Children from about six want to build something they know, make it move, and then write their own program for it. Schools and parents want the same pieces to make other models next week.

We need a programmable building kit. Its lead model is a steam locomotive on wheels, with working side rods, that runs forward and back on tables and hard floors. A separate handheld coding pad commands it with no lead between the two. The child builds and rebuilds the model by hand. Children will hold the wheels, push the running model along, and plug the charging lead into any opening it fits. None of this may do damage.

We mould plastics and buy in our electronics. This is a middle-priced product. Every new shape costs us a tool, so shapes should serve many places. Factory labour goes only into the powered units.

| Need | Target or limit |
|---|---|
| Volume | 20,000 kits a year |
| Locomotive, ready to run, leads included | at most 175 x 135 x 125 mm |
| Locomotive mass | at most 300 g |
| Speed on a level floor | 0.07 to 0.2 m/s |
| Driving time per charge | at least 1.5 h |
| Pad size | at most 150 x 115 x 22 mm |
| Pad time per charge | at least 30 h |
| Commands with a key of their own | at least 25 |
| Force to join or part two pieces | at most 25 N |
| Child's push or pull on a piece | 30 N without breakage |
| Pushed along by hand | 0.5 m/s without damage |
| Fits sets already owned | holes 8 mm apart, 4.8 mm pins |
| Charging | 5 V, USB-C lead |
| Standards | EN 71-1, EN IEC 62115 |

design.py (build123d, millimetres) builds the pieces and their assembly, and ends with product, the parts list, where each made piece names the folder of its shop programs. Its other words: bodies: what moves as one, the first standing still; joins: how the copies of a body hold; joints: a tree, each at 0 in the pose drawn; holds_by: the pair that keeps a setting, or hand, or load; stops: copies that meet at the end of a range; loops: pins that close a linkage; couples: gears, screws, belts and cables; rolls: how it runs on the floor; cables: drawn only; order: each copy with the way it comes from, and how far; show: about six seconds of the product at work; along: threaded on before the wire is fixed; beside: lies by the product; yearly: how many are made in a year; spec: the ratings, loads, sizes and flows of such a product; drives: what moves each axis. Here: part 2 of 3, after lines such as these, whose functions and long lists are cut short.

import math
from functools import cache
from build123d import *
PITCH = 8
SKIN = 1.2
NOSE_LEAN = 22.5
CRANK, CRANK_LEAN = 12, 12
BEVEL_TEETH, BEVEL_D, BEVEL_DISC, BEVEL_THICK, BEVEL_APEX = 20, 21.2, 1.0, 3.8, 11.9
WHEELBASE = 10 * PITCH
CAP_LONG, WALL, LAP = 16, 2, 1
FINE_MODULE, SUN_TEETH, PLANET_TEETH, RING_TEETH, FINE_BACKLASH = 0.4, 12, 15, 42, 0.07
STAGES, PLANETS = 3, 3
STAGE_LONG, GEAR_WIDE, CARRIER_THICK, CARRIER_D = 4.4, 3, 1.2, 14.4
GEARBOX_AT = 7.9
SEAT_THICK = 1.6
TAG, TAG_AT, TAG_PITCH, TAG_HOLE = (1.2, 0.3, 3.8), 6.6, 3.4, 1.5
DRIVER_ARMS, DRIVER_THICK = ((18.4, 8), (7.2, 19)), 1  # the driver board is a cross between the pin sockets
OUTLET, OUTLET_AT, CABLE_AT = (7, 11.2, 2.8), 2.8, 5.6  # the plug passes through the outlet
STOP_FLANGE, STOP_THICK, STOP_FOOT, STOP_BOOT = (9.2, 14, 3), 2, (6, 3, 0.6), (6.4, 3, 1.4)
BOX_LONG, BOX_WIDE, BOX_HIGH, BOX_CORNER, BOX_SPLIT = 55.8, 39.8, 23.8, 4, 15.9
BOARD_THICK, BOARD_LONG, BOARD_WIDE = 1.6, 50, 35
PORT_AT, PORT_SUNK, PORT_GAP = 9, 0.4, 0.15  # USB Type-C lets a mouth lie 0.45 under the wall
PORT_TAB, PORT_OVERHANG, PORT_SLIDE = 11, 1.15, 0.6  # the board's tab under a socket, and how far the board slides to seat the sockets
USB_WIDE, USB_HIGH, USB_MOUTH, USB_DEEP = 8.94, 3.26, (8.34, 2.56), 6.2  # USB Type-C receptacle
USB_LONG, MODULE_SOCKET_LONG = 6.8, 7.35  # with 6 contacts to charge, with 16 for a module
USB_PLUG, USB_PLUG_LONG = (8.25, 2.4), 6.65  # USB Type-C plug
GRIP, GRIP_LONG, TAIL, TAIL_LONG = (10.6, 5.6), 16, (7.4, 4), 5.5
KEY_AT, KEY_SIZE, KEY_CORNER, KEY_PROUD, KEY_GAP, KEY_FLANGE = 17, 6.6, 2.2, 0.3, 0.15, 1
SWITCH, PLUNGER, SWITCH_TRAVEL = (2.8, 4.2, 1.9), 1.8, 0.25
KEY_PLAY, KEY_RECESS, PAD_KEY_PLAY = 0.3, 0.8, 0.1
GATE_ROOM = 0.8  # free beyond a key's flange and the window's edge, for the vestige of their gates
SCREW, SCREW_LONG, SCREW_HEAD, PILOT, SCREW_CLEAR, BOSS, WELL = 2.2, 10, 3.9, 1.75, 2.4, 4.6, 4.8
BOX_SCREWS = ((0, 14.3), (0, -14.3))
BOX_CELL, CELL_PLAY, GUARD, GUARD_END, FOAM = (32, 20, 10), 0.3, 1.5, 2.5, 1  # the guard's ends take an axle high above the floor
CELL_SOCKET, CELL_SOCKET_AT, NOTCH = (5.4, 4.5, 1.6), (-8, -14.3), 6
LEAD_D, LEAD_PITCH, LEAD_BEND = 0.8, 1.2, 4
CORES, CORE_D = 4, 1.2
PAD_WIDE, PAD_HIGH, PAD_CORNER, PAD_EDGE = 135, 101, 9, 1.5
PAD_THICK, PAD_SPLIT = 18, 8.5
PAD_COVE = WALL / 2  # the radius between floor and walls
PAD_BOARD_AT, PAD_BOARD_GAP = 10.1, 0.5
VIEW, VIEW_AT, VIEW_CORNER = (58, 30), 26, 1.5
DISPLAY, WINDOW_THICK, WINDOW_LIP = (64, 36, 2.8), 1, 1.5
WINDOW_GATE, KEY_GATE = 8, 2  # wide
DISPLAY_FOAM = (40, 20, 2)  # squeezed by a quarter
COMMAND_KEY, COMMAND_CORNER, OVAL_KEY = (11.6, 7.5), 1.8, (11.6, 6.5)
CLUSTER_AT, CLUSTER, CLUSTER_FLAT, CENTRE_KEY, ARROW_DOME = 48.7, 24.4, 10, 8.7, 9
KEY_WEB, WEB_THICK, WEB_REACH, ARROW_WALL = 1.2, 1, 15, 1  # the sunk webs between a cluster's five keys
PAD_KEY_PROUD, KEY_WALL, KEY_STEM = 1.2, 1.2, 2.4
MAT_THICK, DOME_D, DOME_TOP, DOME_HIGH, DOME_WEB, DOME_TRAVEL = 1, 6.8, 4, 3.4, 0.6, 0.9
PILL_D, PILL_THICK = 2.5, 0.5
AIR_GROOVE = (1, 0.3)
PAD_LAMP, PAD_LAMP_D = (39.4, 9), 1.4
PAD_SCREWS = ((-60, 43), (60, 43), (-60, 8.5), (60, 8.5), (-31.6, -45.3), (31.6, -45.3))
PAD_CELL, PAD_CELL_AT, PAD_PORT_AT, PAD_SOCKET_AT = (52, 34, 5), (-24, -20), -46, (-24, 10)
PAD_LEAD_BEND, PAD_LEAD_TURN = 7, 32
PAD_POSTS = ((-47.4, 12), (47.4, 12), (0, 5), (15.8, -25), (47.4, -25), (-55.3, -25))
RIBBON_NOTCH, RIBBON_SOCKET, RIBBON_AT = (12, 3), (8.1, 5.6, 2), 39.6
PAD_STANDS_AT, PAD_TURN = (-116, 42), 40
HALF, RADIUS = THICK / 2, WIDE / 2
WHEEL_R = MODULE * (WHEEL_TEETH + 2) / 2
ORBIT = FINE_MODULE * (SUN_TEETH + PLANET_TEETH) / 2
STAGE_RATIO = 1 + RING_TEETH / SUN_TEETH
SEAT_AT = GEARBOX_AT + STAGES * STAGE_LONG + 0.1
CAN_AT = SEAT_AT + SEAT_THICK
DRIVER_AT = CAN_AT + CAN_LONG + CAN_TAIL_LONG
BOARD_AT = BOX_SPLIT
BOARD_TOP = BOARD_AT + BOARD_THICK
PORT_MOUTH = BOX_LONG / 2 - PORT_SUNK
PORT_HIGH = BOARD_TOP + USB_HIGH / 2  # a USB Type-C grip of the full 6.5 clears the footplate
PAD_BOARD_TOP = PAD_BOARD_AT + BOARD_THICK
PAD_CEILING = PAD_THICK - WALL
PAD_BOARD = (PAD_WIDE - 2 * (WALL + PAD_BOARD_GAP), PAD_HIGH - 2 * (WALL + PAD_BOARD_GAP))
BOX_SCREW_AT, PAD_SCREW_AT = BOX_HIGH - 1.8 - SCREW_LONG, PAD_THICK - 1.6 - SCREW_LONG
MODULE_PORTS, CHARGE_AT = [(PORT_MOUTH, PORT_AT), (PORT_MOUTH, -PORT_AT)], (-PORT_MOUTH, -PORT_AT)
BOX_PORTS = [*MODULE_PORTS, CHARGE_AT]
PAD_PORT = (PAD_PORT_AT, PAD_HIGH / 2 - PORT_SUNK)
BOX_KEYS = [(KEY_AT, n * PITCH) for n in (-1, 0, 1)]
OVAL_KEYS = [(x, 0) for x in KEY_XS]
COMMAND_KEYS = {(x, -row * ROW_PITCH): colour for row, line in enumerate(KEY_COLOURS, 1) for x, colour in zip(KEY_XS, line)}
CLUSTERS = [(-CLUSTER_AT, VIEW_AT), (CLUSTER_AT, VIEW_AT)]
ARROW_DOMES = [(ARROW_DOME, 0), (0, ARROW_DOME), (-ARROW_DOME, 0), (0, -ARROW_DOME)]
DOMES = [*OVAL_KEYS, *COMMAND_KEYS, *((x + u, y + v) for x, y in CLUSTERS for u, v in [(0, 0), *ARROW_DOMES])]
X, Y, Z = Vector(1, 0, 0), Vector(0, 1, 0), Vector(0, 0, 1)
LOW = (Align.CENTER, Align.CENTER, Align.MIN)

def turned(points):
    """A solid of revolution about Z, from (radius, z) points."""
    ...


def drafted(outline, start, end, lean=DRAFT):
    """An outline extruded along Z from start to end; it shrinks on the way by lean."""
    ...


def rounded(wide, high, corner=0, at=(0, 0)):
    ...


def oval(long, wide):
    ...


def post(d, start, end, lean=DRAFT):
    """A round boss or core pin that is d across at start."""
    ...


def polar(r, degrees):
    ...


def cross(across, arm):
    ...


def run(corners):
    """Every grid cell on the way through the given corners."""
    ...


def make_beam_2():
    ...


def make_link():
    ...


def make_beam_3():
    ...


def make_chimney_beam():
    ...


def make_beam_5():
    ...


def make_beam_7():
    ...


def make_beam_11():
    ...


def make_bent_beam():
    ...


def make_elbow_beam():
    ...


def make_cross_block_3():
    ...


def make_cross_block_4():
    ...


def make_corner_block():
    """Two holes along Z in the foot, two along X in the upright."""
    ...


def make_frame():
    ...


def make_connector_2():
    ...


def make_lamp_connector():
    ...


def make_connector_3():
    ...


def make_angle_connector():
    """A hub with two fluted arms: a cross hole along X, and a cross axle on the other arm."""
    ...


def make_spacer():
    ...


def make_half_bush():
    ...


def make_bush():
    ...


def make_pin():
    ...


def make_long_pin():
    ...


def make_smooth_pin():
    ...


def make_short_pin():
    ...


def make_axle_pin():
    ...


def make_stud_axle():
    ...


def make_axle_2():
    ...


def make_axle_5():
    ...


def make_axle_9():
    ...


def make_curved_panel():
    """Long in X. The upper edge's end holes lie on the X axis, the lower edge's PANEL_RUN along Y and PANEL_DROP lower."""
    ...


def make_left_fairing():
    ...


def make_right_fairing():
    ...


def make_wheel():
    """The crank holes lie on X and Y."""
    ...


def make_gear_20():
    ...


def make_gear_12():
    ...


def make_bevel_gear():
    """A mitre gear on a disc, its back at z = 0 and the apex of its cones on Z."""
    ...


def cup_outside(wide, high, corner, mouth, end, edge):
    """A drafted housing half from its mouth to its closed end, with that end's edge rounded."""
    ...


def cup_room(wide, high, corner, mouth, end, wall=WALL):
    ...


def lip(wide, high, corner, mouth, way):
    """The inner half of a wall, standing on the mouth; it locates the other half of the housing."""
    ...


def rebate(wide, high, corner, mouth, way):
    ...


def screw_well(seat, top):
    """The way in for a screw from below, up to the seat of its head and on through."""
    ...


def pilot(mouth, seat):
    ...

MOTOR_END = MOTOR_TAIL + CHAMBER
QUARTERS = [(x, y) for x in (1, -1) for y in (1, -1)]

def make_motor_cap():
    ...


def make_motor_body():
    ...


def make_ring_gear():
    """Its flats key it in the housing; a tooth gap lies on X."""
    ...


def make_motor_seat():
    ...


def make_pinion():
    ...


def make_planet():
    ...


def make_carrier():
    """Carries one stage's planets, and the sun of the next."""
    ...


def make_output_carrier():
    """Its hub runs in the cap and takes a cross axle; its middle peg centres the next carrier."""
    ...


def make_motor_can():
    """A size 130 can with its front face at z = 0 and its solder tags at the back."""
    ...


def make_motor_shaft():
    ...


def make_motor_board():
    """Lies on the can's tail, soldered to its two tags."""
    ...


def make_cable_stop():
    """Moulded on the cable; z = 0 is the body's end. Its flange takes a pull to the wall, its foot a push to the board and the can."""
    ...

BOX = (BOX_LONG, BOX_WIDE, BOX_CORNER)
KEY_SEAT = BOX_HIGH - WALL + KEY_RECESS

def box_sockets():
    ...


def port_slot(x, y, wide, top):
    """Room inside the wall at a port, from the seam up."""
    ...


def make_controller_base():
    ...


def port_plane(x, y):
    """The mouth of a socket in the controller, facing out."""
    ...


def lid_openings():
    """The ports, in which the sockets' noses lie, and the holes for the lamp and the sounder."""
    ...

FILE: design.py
def make_controller_lid():
    ceiling = BOX_HIGH - WALL
    with BuildPart() as part:
        add(cup_outside(*BOX, BOX_SPLIT, BOX_HIGH, 1))
        add([cup_room(*BOX, BOX_SPLIT, BOX_HIGH), rebate(*BOX, BOX_SPLIT, 1)], mode=Mode.SUBTRACT)
        for x, y in BOX_PORTS:
            add([port_slot(x, y, PORT_TAB + 0.4, BOARD_TOP + 0.2), port_slot(x, y, USB_WIDE + 0.6, BOARD_TOP + USB_HIGH + 0.3)], mode=Mode.SUBTRACT)
        with Locations(*BOX_SCREWS):
            add(post(BOSS + 0.1, ceiling, BOARD_TOP))
            add(pilot(BOARD_TOP, BOX_SCREW_AT), mode=Mode.SUBTRACT)
        add([drafted(rounded(KEY_SIZE + 2 * KEY_GAP, KEY_SIZE + 2 * KEY_GAP, KEY_CORNER + KEY_GAP, at), ceiling, BOX_HIGH, 0) for at in BOX_KEYS], mode=Mode.SUBTRACT)
        add(drafted(rounded(KEY_SIZE + 2 * (KEY_FLANGE + GATE_ROOM), len(BOX_KEYS) * PITCH, 1, (KEY_AT, 0)), ceiling, ceiling + KEY_RECESS, 0), mode=Mode.SUBTRACT)
        add(lid_openings(), mode=Mode.SUBTRACT)
    return part.part


def key(outline, flange, proud, reach, stem=(0, 0), play=PAD_KEY_PLAY, wall=KEY_WALL):
    """A hollow key with its flange just under z = 0, the underside of the housing's face; its stem ends at reach. outline(inset) gives its plan."""
    top, bottom = WALL + proud, -KEY_FLANGE - play
    with BuildPart() as cap:
        add(drafted(outline(0), -play, top))
        fillet([e for e in cap.edges() if abs(e.center().Z - top) < 0.01], 0.4)
        add(drafted(flange, -play, bottom, 0))
        add(drafted(outline(wall), bottom, top - KEY_WALL), mode=Mode.SUBTRACT)
        with Locations(stem):
            add(post(KEY_STEM, top - KEY_WALL, reach))
    return cap.part


def flat_key(wide, high, corner, proud, reach, play=PAD_KEY_PLAY):
    plan = lambda inset: rounded(wide - 2 * inset, high - 2 * inset, max(corner - inset, 0.5))
    return key(plan, rounded(wide + 2 * KEY_FLANGE, high + 0.1, min(corner, 1.5)), proud, reach, play=play)


def make_controller_key():
    return flat_key(KEY_SIZE, KEY_SIZE, KEY_CORNER, KEY_PROUD - KEY_RECESS, BOARD_TOP + SWITCH[2] - KEY_SEAT, KEY_PLAY)


def make_controller_board():
    with BuildPart() as part:
        with BuildSketch() as outline:
            RectangleRounded(BOARD_LONG, BOARD_WIDE, BOX_CORNER - WALL)
            add([rounded(2 * WALL, PORT_TAB, at=(x - math.copysign(PORT_OVERHANG + WALL, x), y)) for x, y in BOX_PORTS])
            fillet([v for v in outline.vertices() if abs(v.Y) < PORT_AT + PORT_TAB / 2 + 0.1], 0.6)
            with Locations(*BOX_SCREWS):
                Circle(SCREW_CLEAR / 2, mode=Mode.SUBTRACT)
        extrude(amount=BOARD_THICK)
    return part.part


def receptacle(long):
    """USB Type-C receptacle, its mouth at z = 0."""
    with BuildPart() as part:
        add(drafted(oval(USB_WIDE, USB_HIGH), 0, -long, 0))
        add(drafted(oval(*USB_MOUTH), 0, -USB_DEEP, 0), mode=Mode.SUBTRACT)
        add(drafted(rounded(6.69, 0.7), -long, -1.5, 0))
    return part.part


def make_usb_socket():
    return receptacle(USB_LONG)


def make_module_socket():
    return receptacle(MODULE_SOCKET_LONG)


def make_plug():
    """USB Type-C plug with its moulded grip and strain relief; the contact springs bear on the socket's tongue."""
    with BuildPart() as part:
        add(drafted(rounded(*GRIP, 2.6), 0, GRIP_LONG, 0))
        fillet(part.edges().group_by(Axis.Z)[-1], 1)
        add(drafted(rounded(*TAIL, 1.8), GRIP_LONG, GRIP_LONG + TAIL_LONG, 3))
        add(drafted(oval(*USB_PLUG), 0, -USB_PLUG_LONG, 0))
        add(drafted(rounded(6.65, 0.66), -USB_PLUG_LONG, -1.5, 0), mode=Mode.SUBTRACT)
    return part.part


def block(size, corner=0):
    with BuildPart() as body:
        add(drafted(rounded(size[0], size[1], corner), 0, size[2], 0))
    return body.part


def make_switch():
    with BuildPart() as part:
        Box(SWITCH[0], SWITCH[1], SWITCH[2] - SWITCH_TRAVEL, align=LOW)
        add(post(PLUNGER + 0.1, 0.5, SWITCH[2], 0), mode=Mode.SUBTRACT)
    return part.part


def make_plunger():
    return post(PLUNGER, 0.5 + SWITCH_TRAVEL, SWITCH[2], 0)


def pouch(size):
    with BuildPart() as part:
        Box(*size, align=LOW)
        fillet(part.edges().filter_by(Axis.X), 1.5)
    return part.part


def make_screw():
    """Thread-forming screw for plastics, with a pan head and a blunt end."""
    with BuildPart() as part:
        add(turned([(0, -SCREW_LONG), (PILOT / 2 - 0.1, -SCREW_LONG), (SCREW / 2, 0.3 - SCREW_LONG), (SCREW / 2, 0), (SCREW_HEAD / 2, 0), (SCREW_HEAD / 2, 0.9), (1.3, 1.5), (0, 1.5)]))
        extrude(Plane.XY.offset(0.4) * cross(2, 0.5), amount=2, mode=Mode.SUBTRACT)
    return part.part


# Coding pad: the origin is the middle of its back

PAD = (PAD_WIDE, PAD_HIGH, PAD_CORNER)
DOME_AT = PAD_BOARD_TOP + DOME_HIGH - PAD_CEILING
WEB_AT = CENTRE_KEY / 2 + KEY_GAP + KEY_WEB / 2


def octagon(inset=0):
    a, b = CLUSTER / 2 - inset, CLUSTER_FLAT / 2 - inset * math.tan(math.pi / 8)
    with BuildSketch() as outline:
        Polygon((a, b), (b, a), (-b, a), (-a, b), (-a, -b), (-b, -a), (b, -a), (a, -b), align=None)
        fillet(outline.vertices(), max(2 - inset, 0.5))
    return outline.sketch


def quadrant(inset):
    """The quarter of a cluster toward +X, inset from the middle of the webs round it."""
    near, side = WEB_AT + inset, inset * math.sqrt(2)
    with BuildSketch() as outline:
        Polygon((near, side - near), (CLUSTER, side - CLUSTER), (CLUSTER, CLUSTER - side), (near, near - side), align=None)
    return outline.sketch


def arrow(inset=0):
    with BuildSketch() as outline:
        add(octagon(inset))
        add(quadrant(KEY_WEB / 2 + KEY_GAP + inset), mode=Mode.INTERSECT)
        fillet([v for v in outline.vertices() if v.X < ARROW_DOME + 0.5], 0.5)
    return outline.sketch


def web_arms(gap=0):
    with BuildSketch() as arms:
        for turn in (45, -45):
            Rectangle(2 * (WEB_REACH + gap), KEY_WEB + 2 * gap, rotation=turn)
    return arms.sketch


def pad_room(end):
    """The inside of the half whose closed end lies at end."""
    return cup_outside(PAD_WIDE - 2 * WALL, PAD_HIGH - 2 * WALL, PAD_CORNER - WALL, PAD_SPLIT, end + math.copysign(WALL, PAD_SPLIT - end), PAD_COVE)


def pad_port():
    return Plane((*PAD_PORT, PAD_BOARD_AT - USB_HIGH / 2), X, Y) * drafted(oval(USB_WIDE + 0.4, USB_HIGH + 0.4), -WALL, WALL, 0)


def pad_tab(gap=0):
    """The board's tab over the charging socket."""
    return rounded(PORT_TAB + 2 * gap, 2 * (WALL + gap), at=(PAD_PORT_AT, PAD_PORT[1] - PORT_OVERHANG - WALL))


def make_pad_front():
    gap = 2 * KEY_GAP
    with BuildSketch() as openings:
        with Locations(*COMMAND_KEYS):
            RectangleRounded(COMMAND_KEY[0] + gap, COMMAND_KEY[1] + gap, COMMAND_CORNER + KEY_GAP)
        with Locations(*OVAL_KEYS):
            SlotOverall(OVAL_KEY[0] + gap, OVAL_KEY[1] + gap)
        with Locations(*CLUSTERS):
            add(octagon(-KEY_GAP))
        with Locations(PAD_LAMP):
            Circle(PAD_LAMP_D / 2)
        add(rounded(*VIEW, VIEW_CORNER, (0, VIEW_AT)))
    with BuildSketch() as fence:  # locates the display
        add(rounded(DISPLAY[0] + 2 * SKIN + gap, DISPLAY[1] + 2 * SKIN + gap, SKIN, (0, VIEW_AT)))
        add([rounded(DISPLAY[0] + gap, DISPLAY[1] + gap, 0, (0, VIEW_AT)), rounded(RIBBON_NOTCH[0], PITCH, 0, (0, VIEW_AT + DISPLAY[1] / 2))], mode=Mode.SUBTRACT)
    with BuildPart() as part:
        add(cup_outside(*PAD, PAD_SPLIT, PAD_THICK, PAD_EDGE))
        add([pad_room(PAD_THICK), rebate(*PAD, PAD_SPLIT, 1), pad_port()], mode=Mode.SUBTRACT)
        extrude(Plane.XY.offset(PAD_CEILING) * openings.sketch, amount=WALL, mode=Mode.SUBTRACT)
        add(drafted(rounded(VIEW[0] + 2 * WINDOW_LIP + gap, VIEW[1] + 2 * WINDOW_LIP + gap, VIEW_CORNER, (0, VIEW_AT)), PAD_CEILING, PAD_CEILING + WINDOW_THICK, 0), mode=Mode.SUBTRACT)
        add(drafted(rounded(WINDOW_GATE + 2 * GATE_ROOM, VIEW[1] + 2 * (WINDOW_LIP + GATE_ROOM), 0.5, (0, VIEW_AT)), PAD_CEILING, PAD_CEILING + WINDOW_THICK, 0), mode=Mode.SUBTRACT)  # for the window's gate, either way round
        extrude(Plane.XY.offset(PAD_CEILING) * fence.sketch, amount=-WALL)
        with Locations(*CLUSTERS):
            add(drafted(web_arms(0.05), PAD_CEILING, PAD_CEILING + WEB_THICK, 0), mode=Mode.SUBTRACT)
        add(drafted(pad_tab(0.25), PAD_SPLIT, PAD_BOARD_TOP + 0.2), mode=Mode.SUBTRACT)
        with Locations(*PAD_SCREWS):
            add(post(BOSS, PAD_CEILING, PAD_BOARD_TOP))
            add(pilot(PAD_BOARD_TOP, PAD_SCREW_AT), mode=Mode.SUBTRACT)
    return part.part


def make_pad_back():
    with BuildSketch() as fence:
        add(rounded(PAD_CELL[0] + 2 * SKIN + 1, PAD_CELL[1] + 2 * SKIN + 1, SKIN, PAD_CELL_AT))
        add(rounded(PAD_CELL[0] + 1, PAD_CELL[1] + 1, 0, PAD_CELL_AT), mode=Mode.SUBTRACT)
    with BuildPart() as part:
        add(cup_outside(*PAD, PAD_SPLIT, 0, PAD_EDGE))
        add(pad_room(0), mode=Mode.SUBTRACT)
        add(lip(*PAD, PAD_SPLIT, 1))
        add([pad_port(), drafted(rounded(USB_WIDE + 0.4, 2 * WALL, 0, PAD_PORT), PAD_BOARD_AT - USB_HIGH / 2, PAD_BOARD_AT, 0)], mode=Mode.SUBTRACT)
        extrude(Plane.XY.offset(WALL) * fence.sketch, amount=2.5)
        with Locations(*PAD_POSTS):
            add(post(2.6, WALL, PAD_BOARD_AT))
        with Locations(*PAD_SCREWS):
            add(post(WELL + 2.8, WALL, PAD_BOARD_AT))
            add(screw_well(PAD_SCREW_AT, PAD_BOARD_AT), mode=Mode.SUBTRACT)
        above_lip = rounded(*PAD) - rounded(PAD_BOARD[0] + PAD_BOARD_GAP, PAD_BOARD[1] + PAD_BOARD_GAP, PAD_CORNER - WALL)
        add(drafted(above_lip, PAD_SPLIT + LAP - 0.1, PAD_THICK, 0), mode=Mode.SUBTRACT)
    return part.part


def make_command_key():
    return flat_key(*COMMAND_KEY, COMMAND_CORNER, PAD_KEY_PROUD, DOME_AT)


def make_oval_key():
    return key(lambda inset: oval(OVAL_KEY[0] - 2 * inset, OVAL_KEY[1] - 2 * inset), rounded(OVAL_KEY[0] + 2 * KEY_FLANGE, OVAL_KEY[1] + 0.1, 1.5), PAD_KEY_PROUD, DOME_AT)


def make_centre_key():
    """Its flange lies under the key frame all round."""
    flange = 2 * (WEB_AT - KEY_GAP)
    return key(lambda inset: rounded(CENTRE_KEY - 2 * inset, CENTRE_KEY - 2 * inset, 0.5), rounded(flange, flange, 0.5), PAD_KEY_PROUD, DOME_AT)


def make_arrow_key():
    """The key toward +X of a cluster's middle, on a dome of its own. Its flange lies under the pad's front and under the key frame."""
    with BuildSketch() as flange:
        add(octagon(-KEY_FLANGE))
        add(quadrant(KEY_GAP), mode=Mode.INTERSECT)
        Rectangle(2 * (WEB_AT + KEY_GAP) + KEY_WEB, KEY_GATE + 2 * GATE_ROOM, mode=Mode.SUBTRACT)  # room for the centre key's gate
    return key(arrow, flange.sketch, PAD_KEY_PROUD, DOME_AT, ARROW_DOMES[0], wall=ARROW_WALL)


def make_key_frame():
    """The webs between a cluster's keys: they guide each key by itself. The arms' ends lie in notches under the pad's front."""
    with BuildPart() as part:
        with BuildSketch():
            add(web_arms())
            Rectangle(2 * WEB_AT + KEY_WEB, 2 * WEB_AT + KEY_WEB)
            RectangleRounded(2 * WEB_AT - KEY_WEB, 2 * WEB_AT - KEY_WEB, 0.5 + KEY_GAP, mode=Mode.SUBTRACT)
        extrude(amount=WEB_THICK)
    return part.part


def dome(wall=0):
    """A key dome's outside, or what lies under a wall of it."""
    return turned([(0, 0), (DOME_D / 2 - wall, 0), (DOME_D / 2 - wall, MAT_THICK - wall / 2), (DOME_TOP / 2 + 0.2 - wall, DOME_HIGH - 0.6 - wall / 2), (DOME_TOP / 2 - wall, DOME_HIGH - wall), (0, DOME_HIGH - wall)])


def make_dome_mat():
    """Each dome's post is moulded onto a carbon pill; its air leaves by a groove in the underside."""
    with BuildPart() as one:
        add(dome())
        add(dome(DOME_WEB), mode=Mode.SUBTRACT)
        add(post(DOME_TOP - 2 * DOME_WEB, DOME_HIGH - DOME_WEB, DOME_TRAVEL + PILL_THICK, 0))
    with BuildPart() as part:
        with BuildSketch():
            RectangleRounded(PAD_BOARD[0] - 1, PAD_BOARD[1] - 1, PAD_CORNER - WALL)
            add(rounded(DISPLAY[0] + 2 * WALL, DISPLAY[1] + 2 * PITCH, WALL, (0, VIEW_AT + PITCH - WALL)), mode=Mode.SUBTRACT)
            with Locations(*PAD_SCREWS, PAD_LAMP):
                Circle(BOSS / 2 + 0.1, mode=Mode.SUBTRACT)
            with Locations(*((x, y - WALL) for x, y in PAD_SCREWS if y < 0)):
                Rectangle(BOSS - 1, BOSS, mode=Mode.SUBTRACT)
            with Locations(*DOMES):
                Circle(DOME_D / 2 - DOME_WEB / 2, mode=Mode.SUBTRACT)
        extrude(amount=MAT_THICK)
        with Locations(*DOMES):
            add(one.part)
        add([drafted(rounded(PAD_WIDE, AIR_GROOVE[0], at=(0, y)), 0, AIR_GROOVE[1], 0) for y in sorted({y for _, y in DOMES})], mode=Mode.SUBTRACT)
    return part.part


def make_carbon_pill():
    """Bridges a key's split contact on the board."""
    with BuildPart() as part:
        Cylinder(PILL_D / 2, PILL_THICK, align=LOW)
    return part.part


def make_pad_board():
    with BuildPart() as part:
        with BuildSketch() as outline:
            RectangleRounded(*PAD_BOARD, PAD_CORNER - WALL)
            add(pad_tab())
            fillet([v for v in outline.vertices() if abs(v.X - PAD_PORT_AT) < PORT_TAB and v.Y > PAD_BOARD[1] / 2 + 0.1], 0.3)
            fillet([v for v in outline.vertices() if abs(v.X - PAD_PORT_AT) < PORT_TAB and abs(v.Y - PAD_BOARD[1] / 2) < 0.1], 0.6)
            add(rounded(RIBBON_NOTCH[0], 2 * RIBBON_NOTCH[1], 1, (0, PAD_BOARD[1] / 2)), mode=Mode.SUBTRACT)
            with Locations(*PAD_SCREWS):
                Circle(SCREW_CLEAR / 2, mode=Mode.SUBTRACT)
        extrude(amount=BOARD_THICK)
    return part.part


def make_window():
    return block((VIEW[0] + 2 * WINDOW_LIP, VIEW[1] + 2 * WINDOW_LIP, WINDOW_THICK), VIEW_CORNER)


def make_cell_tape():
    return block((BOX_CELL[0] - 2, BOX_CELL[1] - 4, FOAM), 2)


def make_display_foam():
    return block(DISPLAY_FOAM, 2)


# The build. Grid cell (i, j, k) counts holes to the left side, to the rear and up from the axles.

SIDES = (1, -1)
GRID = Plane((0, 0, WHEEL_R))
NOSE = Plane(GRID.origin + Vector(0, -2, 4) * PITCH, X, -Y.rotate(Axis.X, -NOSE_LEAN))
MOTOR = Plane(GRID.origin + Y * 2.5 * PITCH, -X, Y)
CONTROLLER = Plane(GRID.origin + Vector(0, 8, 3) * PITCH - Z * HALF)
PAD_PLACE = Plane((*PAD_STANDS_AT, PAD_HIGH / 2), polar(1, PAD_TURN), polar(1, PAD_TURN - 90))
AXLES = {"front": GRID.origin + Y * PITCH, "rear": GRID.origin + Y * (PITCH + WHEELBASE)}
CRANKS = {1: (-Z).rotate(Axis.X, CRANK_LEAN), -1: (-Z).rotate(Axis.X, CRANK_LEAN + 90)}  # the far side is quartered
OUTPUT_TURN = 180 / BEVEL_TEETH - (90 - CRANK_LEAN) % (360 / BEVEL_TEETH)

TURQUOISE, WHITE, YELLOW, BLACK, GREY = "#10a9cf plastic", "#f2f1ee plastic", "#eecb0a plastic", "#222326 plastic", "#85868a plastic"
POM = "acetal (POM)"
ROW = lambda count: run([(0, 0), (count - 1, 0)])
BENT = run([(4, 0), (0, 0), (0, 2)])
FRAME_CELLS = [(x, y) for x in (-3, -1, 1, 3) for y in (-2, 2)]
PANEL_CELLS = [*((x, 0) for x in range(-2, 3)), *((x, 2, -1) for x in range(-2, 3))]
FAIRING_CELLS = [(1, -2), (1, -4), (1, -5), (2, -2, -1)]

# piece: folder, material, finish, the cells of its holes
MADE = {
    "Beam 2": ("beam_2", "ABS", TURQUOISE, ROW(2)),
    "Link": ("link", "ABS", TURQUOISE, ROW(2)),
    "Beam 3": ("beam_3", "ABS", TURQUOISE, ROW(3)),
    "Chimney beam": ("chimney_beam", "ABS", TURQUOISE, ROW(3)),
    "Beam 5": ("beam_5", "ABS", TURQUOISE, ROW(5)),
    "Beam 7": ("beam_7", "ABS", TURQUOISE, ROW(7)),
    "White beam 7": ("beam_7", "ABS", WHITE, ROW(7)),
    "White beam 11": ("beam_11", "ABS", WHITE, ROW(11)),
    "Coupling rod": ("beam_11", "ABS", WHITE, ROW(11)),
    "Bent beam": ("bent_beam", "ABS", TURQUOISE, BENT),
    "White bent beam": ("bent_beam", "ABS", WHITE, BENT),
    "Elbow beam": ("elbow_beam", "ABS", TURQUOISE, run([(2, 0), (0, 0), (0, 2)])),
    "Cross block 3": ("cross_block_3", "ABS", TURQUOISE, ROW(3)),
    "Cross block 4": ("cross_block_4", "ABS", TURQUOISE, ROW(4)),
    "Corner block": ("corner_block", "ABS", TURQUOISE, run([(0, 0), (1, 0), (1, 2)])),
    "Frame": ("frame", "ABS", TURQUOISE, [*FRAME_CELLS, (0, -2), (0, 2)]),
    "Connector 2": ("connector_2", "ABS", TURQUOISE, ROW(2)),
    "Lamp connector": ("lamp_connector", "ABS", TURQUOISE, ()),
    "Connector 3": ("connector_3", "ABS", TURQUOISE, ROW(3)),
    "Angle connector": ("angle_connector", "ABS", "#3b3e45 plastic", ROW(2)),
    "Roof panel": ("curved_panel", "ABS", TURQUOISE, PANEL_CELLS),
    "Hood panel": ("curved_panel", "ABS", WHITE, PANEL_CELLS),
    "Left fairing": ("left_fairing", "ABS", WHITE, FAIRING_CELLS),
    "Right fairing": ("right_fairing", "ABS", WHITE, [(-x, *rest) for x, *rest in FAIRING_CELLS]),
    "Spacer": ("spacer", "ABS", YELLOW, ROW(1)),
    "Half bush": ("half_bush", "ABS", YELLOW, ()),
    "Bush": ("bush", POM, YELLOW, ()),
    "Pin": ("pin", POM, GREY, ()),
    "Long pin": ("long_pin", POM, GREY, ()),
    "Short pin": ("short_pin", POM, GREY, ()),
    "Axle pin": ("axle_pin", POM, GREY, ()),
    "Crank pin": ("smooth_pin", POM, GREY, ()),
    "Stud axle": ("stud_axle", POM, GREY, ()),
    "Axle 2": ("axle_2", POM, GREY, ()),
    "Axle 5": ("axle_5", "steel", "steel", ()),
    "Axle 9": ("axle_9", "steel", "steel", ()),
    "Wheel": ("wheel", POM, WHITE, ()),
    "Gear 12": ("gear_12", POM, BLACK, ()),
    "Gear 20": ("gear_20", POM, BLACK, ()),
    "Bevel gear": ("bevel_gear", POM, YELLOW, ()),
    "Motor cap": ("motor_cap", "ABS", TURQUOISE, [(x, y, 0.5) for x, y in QUARTERS]),
    "Motor body": ("motor_body", "ABS", WHITE, [(x, y, 6.5) for x, y in QUARTERS]),
    "Motor seat": ("motor_seat", "PA6", BLACK, ()),
    "Ring gear": ("ring_gear", "PA6", BLACK, ()),
    "Pinion": ("pinion", "PA6", WHITE, ()),
    "Planet": ("planet", POM, WHITE, ()),
    "Carrier": ("carrier", "PA6", GREY, ()),
    "Output carrier": ("output_carrier", "PA6", GREY, ()),
    "Motor board": ("motor_board", "FR4", "green", ()),
    "Controller base": ("controller_base", "ABS", TURQUOISE, [tuple(socket.origin / PITCH) for socket in box_sockets()]),
    "Controller lid": ("controller_lid", "ABS", WHITE, ()),
    "Controller key": ("controller_key", "ABS", TURQUOISE, ()),
    "Controller board": ("controller_board", "FR4", "green", ()),
    "Cell tape": ("cell_tape", "foam", "black", ()),
    "Pad front": ("pad_front", "ABS", WHITE, ()),
    "Pad back": ("pad_back", "ABS", WHITE, ()),
    "Red key": ("command_key", "ABS", "#e8301f plastic", ()),
    "Purple key": ("command_key", "ABS", "#8a3c9c plastic", ()),
    "Yellow key": ("command_key", "ABS", "#dcb81a plastic", ()),
    "Green key": ("command_key", "ABS", "#22c46e plastic", ()),
    "Oval key": ("oval_key", "ABS", TURQUOISE, ()),
    "Centre key": ("centre_key", "ABS", TURQUOISE, ()),
    "Arrow key": ("arrow_key", "ABS", TURQUOISE, ()),
    "Key frame": ("key_frame", "ABS", TURQUOISE, ()),
    "Dome mat": ("dome_mat", "silicone", "light grey rubber", ()),
    "Window": ("window", "PC", "clear", ()),
    "Display foam": ("display_foam", "foam", "black", ()),
    "Pad board": ("pad_board", "FR4", "green", ()),
}
CAN = "brushed DC motor, size 130, 3 V, 5400 rpm, 0.85 A at stall, shaft with a flat"
TACTILE = "tactile switch KMR2, 50 mA, with its snap dome"
BOUGHT = {
    "Motor can": {"bought": CAN, "finish": "zinc steel", "material": "steel", "grams": 16.2},
    "Motor shaft": {"bought": CAN, "finish": "steel", "material": "steel", "grams": 0.8},
    "Cable stop": {"bought": "strain relief grommet, moulded on a flat four-core cable", "finish": "#e9ebf0 plastic", "material": "PVC", "grams": 0.7},
    "Plug": {"bought": "USB-C plug, 3 A, moulded on a flat four-core cable", "finish": "#e9ebf0 plastic", "material": "PVC", "grams": 2},
    "USB socket": {"bought": "USB-C receptacle GCT USB4125, 3 A", "finish": "steel", "material": "steel", "grams": 0.6},
    "Module socket": {"bought": "USB-C receptacle GCT USB4105, 16 contacts, 3 A", "finish": "steel", "material": "steel", "grams": 0.7},
    "Carbon pill": {"bought": "conductive carbon pill for rubber keypads, 2.5 x 0.5", "finish": "black rubber", "material": "silicone", "grams": 0.003},
    "Switch": {"bought": TACTILE, "finish": "steel", "material": "steel", "grams": 0.05},
    "Switch plunger": {"bought": TACTILE, "finish": "black plastic", "material": "PA6", "grams": 0.01},
    "Cell socket": {"bought": "keyed connector pair Pico-EZmate, 3 poles, 2 A", "finish": "#efe9d8 plastic", "material": "PA6", "grams": 0.2},
    "Ribbon socket": {"bought": "FPC socket FH12, 8 poles", "finish": "#efe9d8 plastic", "material": "PA6", "grams": 0.2},
    "Controller cell": {"bought": "lithium polymer cell 102030, 3.7 V 550 mAh, with protection circuit, 10k B3435 thermistor and a 60 mm lead", "finish": "aluminium", "grams": 11},
    "Pad cell": {"bought": "lithium polymer cell 503450, 3.7 V 900 mAh, with protection circuit, 10k B3435 thermistor and an 80 mm lead", "finish": "aluminium", "grams": 17},
    "Display": {"bought": "reflective LCD 128 x 64, 3.3 V, with ribbon", "finish": "#4f9483 plastic", "material": "glass", "grams": 13},
    "Screw": {"bought": "thread-forming screw for plastics, 2.2 x 10, pan head, blunt end", "finish": "zinc steel", "material": "steel", "grams": 0.3,
              "threads": [{"male": True, "d": SCREW, "pitch": -0.98, "from": [0, 0, 0], "to": [0, 0, -SCREW_LONG]}]},
}
# how each layer of a pin holds, from its short end
HOLDS = {"Pin": ("snap", "snap"), "Long pin": ("snap", "press", "snap"), "Short pin": ("snap", "press"), "Axle pin": ("snap", "press"), "Axle 2": ("press", "press")}

PLACES, JOINS, BODIES, HOLE_IN, PINNED = {}, [], {"frame": []}, {}, []


def spot(point):
    return tuple(round(v + 0.01) for v in point)


def cell(i, j, k, along=X, holes=Z, grid=GRID):
    """The plane of a piece that starts in a cell, runs along one way and has its holes along another."""
    turn = lambda way: grid.from_local_coords(way) - grid.origin
    return Plane(grid.from_local_coords(Vector(i, j, k) * PITCH), turn(along), turn(holes))


def copy(piece, place, body=None):
    """Notes one more copy of a piece and where its holes are; gives its name."""
    place = place.location if isinstance(place, Plane) else place
    PLACES.setdefault(piece, []).append(place)
    name = f"{piece}-{len(PLACES[piece])}"
    for hole in MADE.get(piece, [()])[-1]:
        HOLE_IN[spot((place * Pos(Vector(hole) * PITCH)).position)] = name
    if body:
        BODIES.setdefault(body, []).append(name)
    return name


def pins(piece, cells, way, grid=GRID):
    """Pins whose short ends sit in the given cells and that run on along way."""
    names = []
    for start in cells:
        place = cell(*start, Y if abs(way.X) else X, way, grid)
        names.append(copy(piece, place.offset(PITCH / 2)))
        PINNED.extend((names[-1], spot(place.offset(n * PITCH).origin), how) for n, how in enumerate(HOLDS[piece]))
    return names


def put(names, way, travel=24):
    return {"put": [names] if isinstance(names, str) else list(names), "from": list(way), "travel": travel}


def join(how, first, *others):
    JOINS.extend([first, other, how] for other in others)


def stage_place(n, along=0):
    """Carrier n, counted from the output; n = STAGES is the rotor."""
    return MOTOR * Location((0, 0, GEARBOX_AT + 0.1 + n * STAGE_LONG + along), (0, 0, OUTPUT_TURN * STAGE_RATIO**n))


def planet_place(n, m):
    spin = -OUTPUT_TURN * STAGE_RATIO**n * RING_TEETH / PLANET_TEETH
    return stage_place(n, CARRIER_THICK + 0.1) * Rot(Z=m * 360 / PLANETS) * Location((ORBIT, 0, 0), (0, 0, spin))


CARRIERS = ["output", *(f"carrier {n}" for n in range(1, STAGES)), "rotor"]


def build_motor():
    """Stacked on the cap, which lies face down. The cable is soldered to the board, and its plug goes out through the body, which goes on last."""
    steps = [put(copy("Motor cap", MOTOR), Y)]
    for n in range(STAGES):
        steps.append(put(copy("Carrier" if n else "Output carrier", stage_place(n), CARRIERS[n]), Y))
        steps.append(put(copy("Ring gear", MOTOR.offset(GEARBOX_AT + n * STAGE_LONG)), Y))
        steps.append(put([copy("Planet", planet_place(n, m), f"planet {n * PLANETS + m + 1}") for m in range(PLANETS)], Y))
    can = [copy("Motor can", MOTOR.offset(CAN_AT)), copy("Motor shaft", stage_place(STAGES, SEAT_THICK), "rotor")]
    pinion = copy("Pinion", stage_place(STAGES, -GEAR_WIDE - 0.1), "rotor")
    board = copy("Motor board", MOTOR.offset(DRIVER_AT))
    steps += [put(copy("Motor seat", MOTOR.offset(SEAT_AT)), Y), {"group": "can", "steps": [put(can, Y), put(pinion, -Y), put(board, Y)]}, put("@can", Y)]
    steps += [put(copy("Cable stop", MOTOR * Pos(0, OUTLET_AT, MOTOR_END)), Y), put(copy("Motor body", MOTOR), Y, 52)]
    join("press", can[1], pinion)
    join("solder", can[0], board)
    join("weld", "Motor cap-1", "Motor body-1")
    return steps


def build_chassis():
    steps = []
    for s in SIDES:
        out = s * X
        steps += [
            put(pins("Long pin", [(s, 3, 1), (s, 9, 1)], out), out),
            put(copy("White beam 11", cell(2 * s, -1, 1, Y, out)), out),
            put([*pins("Pin", [(2 * s, j, 1) for j in (-1, 0, 4)], out), *pins("Long pin", [(2 * s, 6, 1)], out), *pins("Axle pin", [(2 * s, 7, 1)], out)], out),
            put([copy("White bent beam", cell(3 * s, 1, 1, Y, -X)), copy("White bent beam", cell(3 * s, 11, 1, -Y, X))], out),
            put(copy("Beam 3", cell(3 * s, 6, 0, Z, out)), out),
            {"group": f"bracket {s}", "steps": [
                put(copy("Corner block", cell(3 * s, -1, 1, Y, X)), Z),
                put(pins("Pin", [(3 * s, 0, 3)], Y), Y),
                put(copy("Cross block 3", cell(s, 1, 3, out, Z)), Y),
                put(pins("Long pin", [(2 * s, 1, 4)], -Z), Z),
                put(pins("Long pin", [(s, 1, 3)], Z), Z),
                put(copy("Elbow beam", cell(3 * s, 1, 2, Y, Z) if s > 0 else cell(3 * s, 1, 2, X, Z)), -Z)]},
            put(f"@bracket {s}", out, 40)]
    shaft = copy("Axle 2", stage_place(0, -GEARBOX_AT - 0.1), "output")
    driver = copy("Bevel gear", stage_place(0, -GEARBOX_AT - 0.2) * Rot(X=180), "output")
    wheel = copy("Bevel gear", Plane(AXLES["front"] - X * BEVEL_APEX, CRANKS[1], X), "front axle")
    steps += [put(shaft, -Y, 10), put(driver, -Y, 10), put(wheel, -Y)]
    join("press", shaft, "Output carrier-1", driver)
    for end, centre in AXLES.items():
        bushes = [copy("Bush", Plane(centre + X * s * 2 * PITCH, CRANKS[1], X), f"{end} axle") for s in SIDES]
        rod = copy("Axle 9", Plane(centre, CRANKS[1], X), f"{end} axle")
        steps += [put(bushes, -Z), put(rod, X, 75)]
        join("press", rod, *bushes, *[wheel] * (end == "front"))
    return steps

def build_nose():
    """The nose and the front of the deck. In NOSE's grid Y runs up the nose and Z forward."""
    up, out = NOSE.y_dir, X
    steps = [
        put(copy("Right fairing", NOSE), up),
        put(pins("Long pin", [(-1, -4, 0), (-1, -5, 0)], X, NOSE), out),
        put([copy("Connector 3", cell(0, -2, 0, -Y, X, NOSE)), copy("Beam 2", cell(0, -5, 0, -Y, X, NOSE))], out),
        put(copy("Left fairing", NOSE), out),
        put([*pins("Axle 2", [(i, -2, 0) for i in (-1, 0, 1)], Y, NOSE), *pins("Pin", [(2 * s, -2, -1) for s in SIDES], Y, NOSE)], up),
        put(copy("Beam 7", cell(-3, -1, -1, X, Y, NOSE)), up)]
    knees = {i: copy("Angle connector", cell(i, 0, 0, -Y, X, NOSE)) for i in (-1, 0, 1)}
    steps += [put(knee, up) for knee in knees.values()]
    for s in SIDES:
        eye = copy("Connector 2", cell(s, 0, 4, Y, Z))
        join("press", knees[s], eye)
        steps += [put(eye, Y), put(pins("Long pin", [(s, -2, 4)], s * X), s * X), put(copy("Cross block 4", cell(2 * s, -2, 4, Y, X)), s * X)]
    return steps


def build_controller():
    """Laid into the lid, which lies face down. The cell socket then faces up: the base is held beside the lid, plugged in, and goes on last."""
    at = lambda x, y, z: CONTROLLER * Pos(x, y, z)
    board = copy("Controller board", at(0, 0, BOARD_AT))
    fitted = [*(copy("Module socket", CONTROLLER * port_plane(x, y).location) for x, y in MODULE_PORTS), copy("USB socket", CONTROLLER * port_plane(*CHARGE_AT).location)]
    fitted += [copy("Switch", at(x, y, BOARD_TOP)) for x, y in BOX_KEYS]
    cell_socket = copy("Cell socket", at(*CELL_SOCKET_AT, BOARD_AT - CELL_SOCKET[2]))
    plungers = [copy("Switch plunger", at(x, y, BOARD_TOP), f"key {n}") for n, (x, y) in enumerate(BOX_KEYS, 1)]
    keys = [copy("Controller key", at(x, y, KEY_SEAT), f"key {n}") for n, (x, y) in enumerate(BOX_KEYS, 1)]
    JOINS.extend([key_name, plunger, "rests"] for key_name, plunger in zip(keys, plungers))
    base, tape, battery = copy("Controller base", CONTROLLER), copy("Cell tape", at(0, 0, WALL)), copy("Controller cell", at(0, 0, WALL + FOAM))
    join("solder", board, *fitted, cell_socket)
    join("glue", tape, base, battery)
    return [
        put(copy("Controller lid", CONTROLLER), Z),
        put(keys, -Z),
        {"group": "controller board", "steps": [put(board, Z), put(fitted + plungers, Z), put(cell_socket, -Z)]},
        {"put": ["@controller board"], "path": [list(-X * PORT_SLIDE), list(-Z * BOX_HIGH)]},
        {"group": "controller base", "steps": [put(base, Z), put(tape, Z), put(battery, Z)]}, put("@controller base", -Z),
        put([copy("Screw", at(x, y, BOX_SCREW_AT) * Rot(X=180)) for x, y in BOX_SCREWS], -Z)]


def build_hood():
    steps = [put(copy("Hood panel", cell(0, 4, 5, -X, Z)), Z, 40)]
    for s in SIDES:
        out = s * X
        steps += [
            put([*pins("Pin", [(2 * s, -1, 4), (2 * s, 4, 5)], out), *pins("Long pin", [(2 * s, 0, 4), (2 * s, 2, 4)], out)], out),
            put(copy("White beam 7", cell(3 * s, -2, 4, Y, out)), out),
            {"group": f"hand rail {s}", "steps": [
                put(copy("Link", cell(3 * s, 1, 5, -out, Y)), Z),
                put(pins("Axle pin", [(3 * s, 1, 5)], Y), Y),
                put(copy("Connector 3", cell(3 * s, 2, 5, Y, out)), Y)]},
            put(f"@hand rail {s}", out)]
    return steps + [put(pins("Pin", [(s, 4, 5) for s in SIDES], Y), Y), put(copy("Frame", cell(0, 5, 7, X, Y)), Y)]


def build_sides():
    steps = []
    for s in SIDES:
        out = s * X
        steps += [
            put(pins("Pin", [(3 * s, j, k) for j in (7, 9) for k in (3, 4)], out), out),
            put([copy("White beam 11", cell(4 * s, 0, 4, Y, out)), copy("Bent beam", cell(4 * s, 6, 3, Y, -X))], out)]
    return steps + [  # the rear wall, mostly
        put(pins("Pin", [(2 * s, 10, 4) for s in SIDES], Y), Y), put(copy("Beam 7", cell(-3, 11, 4, X, Y)), Y),
        put(pins("Pin", [(3 * s, 11, 4) for s in SIDES], Y), Y), put(copy("Frame", cell(0, 12, 6, X, Y)), Y),
        put(pins("Pin", [(s, 12, 4) for s in SIDES], Y), Y), put([copy("Beam 2", cell(s, 13, 4, -Z, Y)) for s in SIDES], Y),
        put(pins("Pin", [(0, 12, 8)], Z), Z), put(copy("Beam 3", cell(-1, 12, 9)), Z)]  # the seat of the roof's rear beam


def build_roof():
    visor = [put(copy("Roof panel", cell(0, 6, 10, -X, Z)), Z)]
    for s in SIDES:
        visor += [put(pins("Pin", [(2 * s, 6, 10)], s * X), s * X), put(copy("Cross block 3", cell(3 * s, 6, 11, -Z, X)), s * X)]
    vault = [
        put(copy("Roof panel", cell(-1, 9, 10, Y, Z)), Z),
        put(pins("Long pin", [(-1, j, 10) for j in (8, 10)], X), X),
        put(copy("Beam 5", cell(0, 7, 10, Y, X)), X),
        put(copy("Roof panel", cell(1, 9, 10, -Y, Z)), X),
        put(pins("Short pin", [(3 * s, j, 8) for s in SIDES for j in (8, 10)], Z), -Z),
        put([copy("Beam 5", cell(3 * s, 7, 8, Y, Z)) for s in SIDES], -Z),
        put(pins("Pin", [(s, 11, 10) for s in SIDES], Y), Y),
        put(copy("Beam 5", cell(-2, 12, 10, X, Y)), Y)]
    return [
        {"group": "roof", "steps": [*visor, put(pins("Pin", [(s, 6, 10) for s in SIDES], Y), Y), {"group": "vault", "steps": vault}, put("@vault", Y)]},
        put("@roof", Z),
        put(pins("Long pin", [(3 * s, 4, 9) for s in SIDES], Y), -Y),
        put([copy("Spacer", cell(3 * s, 4, 9, X, Y)) for s in SIDES], -Y)]


def build_chimney():
    lamp, stem, lens = copy("Lamp connector", cell(0, -1, 5, Y, Z)), copy("Stud axle", cell(0, -1.5, 5, X, -Y)), copy("Half bush", cell(0, -1.75, 5, X, -Y))
    steps = [put([copy("Beam 2", cell(s, 0, 5, Y, Z)) for s in SIDES], Z), put(pins("Pin", [(s, 0, 5) for s in SIDES], Z), Z), put(lamp, Z), put(stem, -Y), put(lens, -Y)]
    saddle, flue = copy("Chimney beam", cell(-1, 0, 6)), copy("Axle 5", cell(0, 0, 7))
    stack = [copy("Gear 12", cell(0, 0, 7)), copy("Gear 20", cell(0, 0, 8)), *(copy("Bevel gear", cell(0, 0, k).offset(0.1)) for k in (8.5, 9))]
    join("press", stem, lamp, lens)
    join("press", flue, lamp, saddle, *stack)
    return steps + [put(saddle, Z), put(flue, Z), *(put(gear, Z, 30) for gear in stack)]


def crank_pin(end, s):
    return AXLES[end] + CRANKS[s] * CRANK + X * s * 4.5 * PITCH


def build_running_gear():
    steps = []
    for s, side in zip(SIDES, ("left", "right")):
        out = s * X
        wheels = [copy("Wheel", Plane(centre + out * 4 * PITCH, CRANKS[s], X), f"{end} axle") for end, centre in AXLES.items()]
        cranks = [copy("Crank pin", Plane(crank_pin(end, s), CRANKS[s], out), f"{end} axle") for end in AXLES]
        rod = copy("Coupling rod", Plane(crank_pin("front", s) + out * PITCH / 2, Y, out), f"{side} rod")
        for n, (wheel, crank) in enumerate(zip(wheels, cranks), 1):
            join("press", f"Axle 9-{n}", wheel)
            join("snap", crank, wheel)
        join("snap", cranks[0], rod)
        steps += [put(wheels, out), put(cranks, out), put(rod, out)]
    plug = copy("Plug", CONTROLLER * port_plane(*MODULE_PORTS[0]).offset(USB_PLUG_LONG - USB_DEEP).location)
    join("press", "Module socket-1", plug)  # held by its latch and contact springs
    return steps + [put(plug, X)]


def build_pad():
    """Laid into the front, which lies face down. The back lies open beside it while its cell is plugged in."""
    at = lambda x, y, z: PAD_PLACE * Pos(x, y, z)
    back = -PAD_PLACE.z_dir
    colours = {"R": "Red key", "P": "Purple key", "Y": "Yellow key", "G": "Green key"}
    front, window = copy("Pad front", PAD_PLACE), copy("Window", at(0, VIEW_AT, PAD_CEILING))
    keys = [*(copy(colours[colour], at(x, y, PAD_CEILING)) for (x, y), colour in COMMAND_KEYS.items()), *(copy("Oval key", at(x, y, PAD_CEILING)) for x, y in OVAL_KEYS)]
    display, foam = copy("Display", at(0, VIEW_AT, PAD_CEILING - DISPLAY[2])), copy("Display foam", at(0, VIEW_AT, PAD_CEILING - DISPLAY[2] - DISPLAY_FOAM[2]))
    board = copy("Pad board", at(0, 0, PAD_BOARD_AT))
    fitted = [copy("USB socket", PAD_PLACE * Plane((*PAD_PORT, PAD_BOARD_AT - USB_HIGH / 2), X, Y).location),
              copy("Cell socket", at(*PAD_SOCKET_AT, PAD_BOARD_AT - CELL_SOCKET[2])), copy("Ribbon socket", at(0, RIBBON_AT, PAD_BOARD_AT - RIBBON_SOCKET[2]))]
    shell, tape, battery = copy("Pad back", PAD_PLACE), copy("Cell tape", at(*PAD_CELL_AT, WALL)), copy("Pad cell", at(*PAD_CELL_AT, WALL + FOAM))
    frames = [copy("Key frame", at(x, y, PAD_CEILING)) for x, y in CLUSTERS]
    keys += [copy("Centre key", at(x, y, PAD_CEILING)) for x, y in CLUSTERS]
    arrows = [[copy("Arrow key", at(x, y, PAD_CEILING) * Rot(Z=turn)) for x, y in CLUSTERS] for turn in range(0, 360, 90)]
    mat, pills = copy("Dome mat", at(0, 0, PAD_BOARD_TOP)), [copy("Carbon pill", at(x, y, PAD_BOARD_TOP + DOME_TRAVEL)) for x, y in DOMES]
    join("overmould", mat, *pills)
    join("glue", front, window, *frames)
    screws = [copy("Screw", at(x, y, PAD_SCREW_AT) * Rot(X=180)) for x, y in PAD_SCREWS]
    join("glue", foam, display)
    join("solder", board, *fitted)
    join("glue", tape, shell, battery)
    return [
        put(front, back), put(window, back), put(display, back), put(foam, back), put(frames, back), put(keys, back), *(put(pair, back) for pair in arrows),
        {"group": "dome mat", "steps": [put(mat, back), put(pills, back)]}, put("@dome mat", back),
        {"group": "pad board", "steps": [put(board, back), put(fitted, back)]}, put("@pad board", back),
        {"group": "pad back", "steps": [put(shell, back), put(tape, -back), put(battery, -back)]}, put("@pad back", back),
        put(screws, back)]


ORDER = [
    *build_motor(), *build_chassis(),
    {"group": "nose", "steps": build_nose()}, put("@nose", Z, 70),
    *build_hood(),
    {"group": "controller", "steps": build_controller()}, put("@controller", Z, 60),
    *build_sides(), *build_roof(), *build_chimney(), *build_running_gear(), *build_pad()]
JOINS += [[pin_name, HOLE_IN[where], how] for pin_name, where, how in PINNED]


def gearbox():
    """The hinges of the carriers, the planets and the rotor, and how each follows the one before it."""
    joints, couples = [], []
    carriers = ["Output carrier-1", *(f"Carrier-{n}" for n in range(1, STAGES)), "Pinion-1"]
    for n, body in enumerate(CARRIERS):
        joints.append({"name": body, "type": "hinge", "on": "frame", "moves": body, "at": list(stage_place(n).position), "axis": list(Y)})
    for n in range(STAGES):
        for m in range(PLANETS):
            number = n * PLANETS + m + 1
            joints.append({"name": f"planet {number}", "type": "hinge", "on": CARRIERS[n], "moves": f"planet {number}", "at": list((planet_place(n, m) * Pos(Z=GEAR_WIDE / 2)).position), "axis": list(Y)})
            couples.append({"follows": f"planet {number}", "drive": CARRIERS[n], "ratio": -RING_TEETH / PLANET_TEETH, "between": [f"Planet-{number}", f"Ring gear-{n + 1}"], "planet": True})
        couples.append({"follows": CARRIERS[n + 1], "drive": CARRIERS[n], "ratio": STAGE_RATIO, "between": [carriers[n + 1], f"Planet-{n * PLANETS + 1}"], "planet": True})
    return joints, couples


def cable(d, finish, points, plane=Plane.XY):
    """points: (place, direction) in the given plane."""
    return {"d": d, "finish": finish, "through": [["frame", list(plane.from_local_coords(p)), list((plane.from_local_coords(way) - plane.origin).normalized())] for p, way in points]}


def motor_cable():
    """Supply, two signals and ground, from the plug to the motor's board. Each point: where, its heading, and the way across the ribbon."""
    start = CONTROLLER.from_local_coords((PORT_MOUTH + USB_PLUG_LONG - USB_DEEP + GRIP_LONG + TAIL_LONG, PORT_AT, PORT_HIGH))
    boot, flange = (MOTOR.from_local_coords((0, CABLE_AT, MOTOR_END + z)) for z in (STOP_BOOT[1], -WALL - STOP_THICK))
    pads = MOTOR.from_local_coords((0, TAG_AT, DRIVER_AT + DRIVER_THICK))
    path = [(start, X, Y), ((61, 74, 54.5), (1, 0.1, -0.9), Y), ((66, 75.5, 42), (0.2, 0.15, -1), (-0.4, 1, 0)), ((67, 77.5, 30), (0.4, 0.5, -1), (-0.9, 0.7, 0)),
            ((73, 96, 18), (-0.1, 1, -0.3), (-0.7, 0.1, 0.7)), ((58, 112, 13), (-1, 0.3, -0.15), Z), ((30, 115, 9), (-1, 0, 0), Z), ((6, 110, 16), (-0.7, -0.6, 0.6), (0.7, -0.1, 0.7)),
            ((0, 94, boot.Z), -Y, X), (boot, -Y, X), (flange, -Y, X), (pads, -Y, X)]
    return [cable(CORE_D, "#e2e3e8 rubber", [(Vector(p) + Vector(across).normalized() * (n - (CORES - 1) / 2) * CORE_D, way) for p, way, across in path]) for n in range(CORES)]


def cell_lead(path, plane):
    """Plus, minus and the thermistor's wire, side by side along a path of (place, heading) to the socket's poles 1, 2 and 3."""
    return [cable(LEAD_D, f"{colour} rubber", [(Vector(p) + way.cross(Z) * n * LEAD_PITCH, way) for p, way in path], plane) for n, colour in zip((1, 0, -1), ("red", "black", "yellow"))]


def cell_leads():
    """Each lead lies in a loop, long enough for its housing to stand open while it is plugged."""
    (x, y), top, r = CELL_SOCKET_AT, WALL + FOAM + BOX_CELL[2], LEAD_BEND
    end, z = BOX_CELL[0] / 2 - r / 2, top + LEAD_D
    box = [((-end, r, top + LEAD_D / 2), X), ((-x, r, z), X), ((r - x, 0, z), -Y), ((-x, -r, z), -X), ((x + r, -r, z), -X), ((x, -2 * r, z + LEAD_D / 2), -Y),
           ((x, y + CELL_SOCKET[1] / 2, BOARD_AT - CELL_SOCKET[2] / 2), -Y)]
    (x, y), z, r = PAD_SOCKET_AT, WALL + FOAM + PAD_CELL[2] / 2, PAD_LEAD_BEND
    pad = [((x - 2 * r, PAD_CELL_AT[1] + PAD_CELL[1] / 2, z), Y), ((x - 2 * r, PAD_LEAD_TURN, z), Y), ((x - r, PAD_LEAD_TURN + r, z), X), ((x, PAD_LEAD_TURN, z), -Y), ((x, PAD_LEAD_TURN - r, z), -Y),
           ((x, y + CELL_SOCKET[1] / 2, PAD_BOARD_AT - CELL_SOCKET[2] / 2), -Y)]
    ribbon = [((0, VIEW_AT + DISPLAY[1] / 2, PAD_CEILING - 2.4), Y), ((0, PAD_BOARD[1] / 2 - 1, PAD_BOARD_AT + 1), -Z), ((0, RIBBON_AT + RIBBON_SOCKET[1] / 2, PAD_BOARD_AT - 1), -Y)]
    return [*cell_lead(box, CONTROLLER), *cell_lead(pad, PAD_PLACE), cable(0.3, "orange plastic", ribbon, PAD_PLACE)]


def copies(piece, shape):
    return [place * shape for place in PLACES[piece]]


if __name__ == "__main__":
    beam_7, beam_11, bent_beam, panel, command_key = make_beam_7(), make_beam_11(), make_bent_beam(), make_curved_panel(), make_command_key()
    assembly = Compound(children=[
        *copies("Beam 2", make_beam_2()),  # Beam 2
        *copies("Link", make_link()),  # Link
        *copies("Beam 3", make_beam_3()),  # Beam 3
        *copies("Chimney beam", make_chimney_beam()),  # Chimney beam
        *copies("Beam 5", make_beam_5()),  # Beam 5
        *copies("Beam 7", beam_7),  # Beam 7
        *copies("White beam 7", beam_7),  # White beam 7
        *copies("White beam 11", beam_11),  # White beam 11
        *copies("Coupling rod", beam_11),  # Coupling rod
        *copies("Bent beam", bent_beam),  # Bent beam
        *copies("White bent beam", bent_beam),  # White bent beam
        *copies("Elbow beam", make_elbow_beam()),  # Elbow beam
        *copies("Cross block 3", make_cross_block_3()),  # Cross block 3
        *copies("Cross block 4", make_cross_block_4()),  # Cross block 4
        *copies("Corner block", make_corner_block()),  # Corner block
        *copies("Frame", make_frame()),  # Frame
        *copies("Connector 2", make_connector_2()),  # Connector 2
        *copies("Lamp connector", make_lamp_connector()),  # Lamp connector
        *copies("Connector 3", make_connector_3()),  # Connector 3
        *copies("Angle connector", make_angle_connector()),  # Angle connector
        *copies("Roof panel", panel),  # Roof panel
        *copies("Hood panel", panel),  # Hood panel
        *copies("Left fairing", make_left_fairing()),  # Left fairing
        *copies("Right fairing", make_right_fairing()),  # Right fairing
        *copies("Spacer", make_spacer()),  # Spacer
        *copies("Half bush", make_half_bush()),  # Half bush
        *copies("Bush", make_bush()),  # Bush
        *copies("Pin", make_pin()),  # Pin
        *copies("Long pin", make_long_pin()),  # Long pin
        *copies("Short pin", make_short_pin()),  # Short pin
        *copies("Axle pin", make_axle_pin()),  # Axle pin
        *copies("Crank pin", make_smooth_pin()),  # Crank pin
        *copies("Stud axle", make_stud_axle()),  # Stud axle
        *copies("Axle 2", make_axle_2()),  # Axle 2
        *copies("Axle 5", make_axle_5()),  # Axle 5
        *copies("Axle 9", make_axle_9()),  # Axle 9
        *copies("Wheel", make_wheel()),  # Wheel
        *copies("Gear 12", make_gear_12()),  # Gear 12
        *copies("Gear 20", make_gear_20()),  # Gear 20
        *copies("Bevel gear", make_bevel_gear()),  # Bevel gear
        *copies("Motor cap", make_motor_cap()),  # Motor cap
        *copies("Motor body", make_motor_body()),  # Motor body
        *copies("Motor seat", make_motor_seat()),  # Motor seat
        *copies("Ring gear", make_ring_gear()),  # Ring gear
        *copies("Pinion", make_pinion()),  # Pinion
        *copies("Planet", make_planet()),  # Planet
        *copies("Carrier", make_carrier()),  # Carrier
        *copies("Output carrier", make_output_carrier()),  # Output carrier
        *copies("Motor board", make_motor_board()),  # Motor board
        *copies("Controller base", make_controller_base()),  # Controller base
        *copies("Controller lid", make_controller_lid()),  # Controller lid
        *copies("Controller key", make_controller_key()),  # Controller key
        *copies("Controller board", make_controller_board()),  # Controller board
        *copies("Cell tape", make_cell_tape()),  # Cell tape
        *copies("Pad front", make_pad_front()),  # Pad front
        *copies("Pad back", make_pad_back()),  # Pad back
        *copies("Red key", command_key),  # Red key
        *copies("Purple key", command_key),  # Purple key
        *copies("Yellow key", command_key),  # Yellow key
        *copies("Green key", command_key),  # Green key
        *copies("Oval key", make_oval_key()),  # Oval key
        *copies("Centre key", make_centre_key()),  # Centre key
        *copies("Arrow key", make_arrow_key()),  # Arrow key
        *copies("Key frame", make_key_frame()),  # Key frame
        *copies("Dome mat", make_dome_mat()),  # Dome mat
        *copies("Window", make_window()),  # Window
        *copies("Display foam", make_display_foam()),  # Display foam
        *copies("Pad board", make_pad_board()),  # Pad board
        *copies("Motor can", make_motor_can()),  # Motor can
        *copies("Motor shaft", make_motor_shaft()),  # Motor shaft
        *copies("Cable stop", make_cable_stop()),  # Cable stop
        *copies("Plug", make_plug()),  # Plug
        *copies("USB socket", make_usb_socket()),  # USB socket
        *copies("Module socket", make_module_socket()),  # Module socket
        *copies("Carbon pill", make_carbon_pill()),  # Carbon pill
        *copies("Switch", make_switch()),  # Switch
        *copies("Switch plunger", make_plunger()),  # Switch plunger
        *copies("Cell socket", block(CELL_SOCKET)),  # Cell socket
        *copies("Ribbon socket", block(RIBBON_SOCKET)),  # Ribbon socket
        *copies("Controller cell", pouch(BOX_CELL)),  # Controller cell
        *copies("Pad cell", pouch(PAD_CELL)),  # Pad cell
        *copies("Display", block(DISPLAY)),  # Display
        *copies("Screw", make_screw()),  # Screw
    ])

GEAR_JOINTS, GEAR_COUPLES = gearbox()
product = {
    "name": "D3 Pro building kit: the locomotive and its coding pad",
    "yearly": 20000,
    "pieces": {**{piece: {"folder": folder, "material": material, "finish": finish} for piece, (folder, material, finish, _) in MADE.items()}, **BOUGHT},
    "bodies": BODIES,
    "joins": JOINS,
    "joints": [
        *({"name": f"{end} axle", "type": "hinge", "on": "frame", "moves": f"{end} axle", "at": list(centre), "axis": list(X)} for end, centre in AXLES.items()),
        *({"name": f"{side} rod", "type": "hinge", "on": "front axle", "moves": f"{side} rod", "at": list(crank_pin("front", s)), "axis": list(X)} for s, side in zip(SIDES, ("left", "right"))),
        *({"name": f"key {n}", "type": "slide", "on": "frame", "moves": f"key {n}", "at": list(CONTROLLER.from_local_coords((x, y, BOX_HIGH - WALL / 2))), "axis": list(-Z),  # the switch's snap dome returns the key
           "range": [-KEY_PLAY, SWITCH_TRAVEL], "holds_by": [f"Switch-{n}", f"Switch plunger-{n}"]} for n, (x, y) in enumerate(BOX_KEYS, 1)),
        *GEAR_JOINTS],
    "stops": [{"joint": f"key {n}", "at": at, "between": [f"Controller key-{n}", other]}
              for n in range(1, len(BOX_KEYS) + 1) for at, other in ((-KEY_PLAY, "Controller lid-1"), (SWITCH_TRAVEL, f"Switch-{n}"))],
    "loops": [{"between": [f"{side} rod", "rear axle"], "at": list(crank_pin("rear", s)), "axis": list(X)} for s, side in zip(SIDES, ("left", "right"))],
    "couples": [{"follows": "output", "drive": "front axle", "ratio": 1, "between": ["Bevel gear-1", "Bevel gear-2"]}, *GEAR_COUPLES],
    # the motor gets 0.7 A and gives 3 mN m at stall, and 6000 rpm unloaded, through 91 to 1 at 55% efficiency; the wheels slip at about 0.025 N m
    "drives": [{"joint": "front axle", "by": ["Motor can-1", "Motor shaft-1"], "rated": 0.04, "peak": 0.15, "speed": 395}],
    "rolls": {"along": list(-Y), "wheels": [["front axle", "Wheel-1", "Wheel-3"], ["rear axle", "Wheel-2", "Wheel-4"]], "driven_by": "front axle"},
    "beside": ["Pad front-1", "Pad back-1", "Pad board-1", "Pad cell-1", "Display-1"],
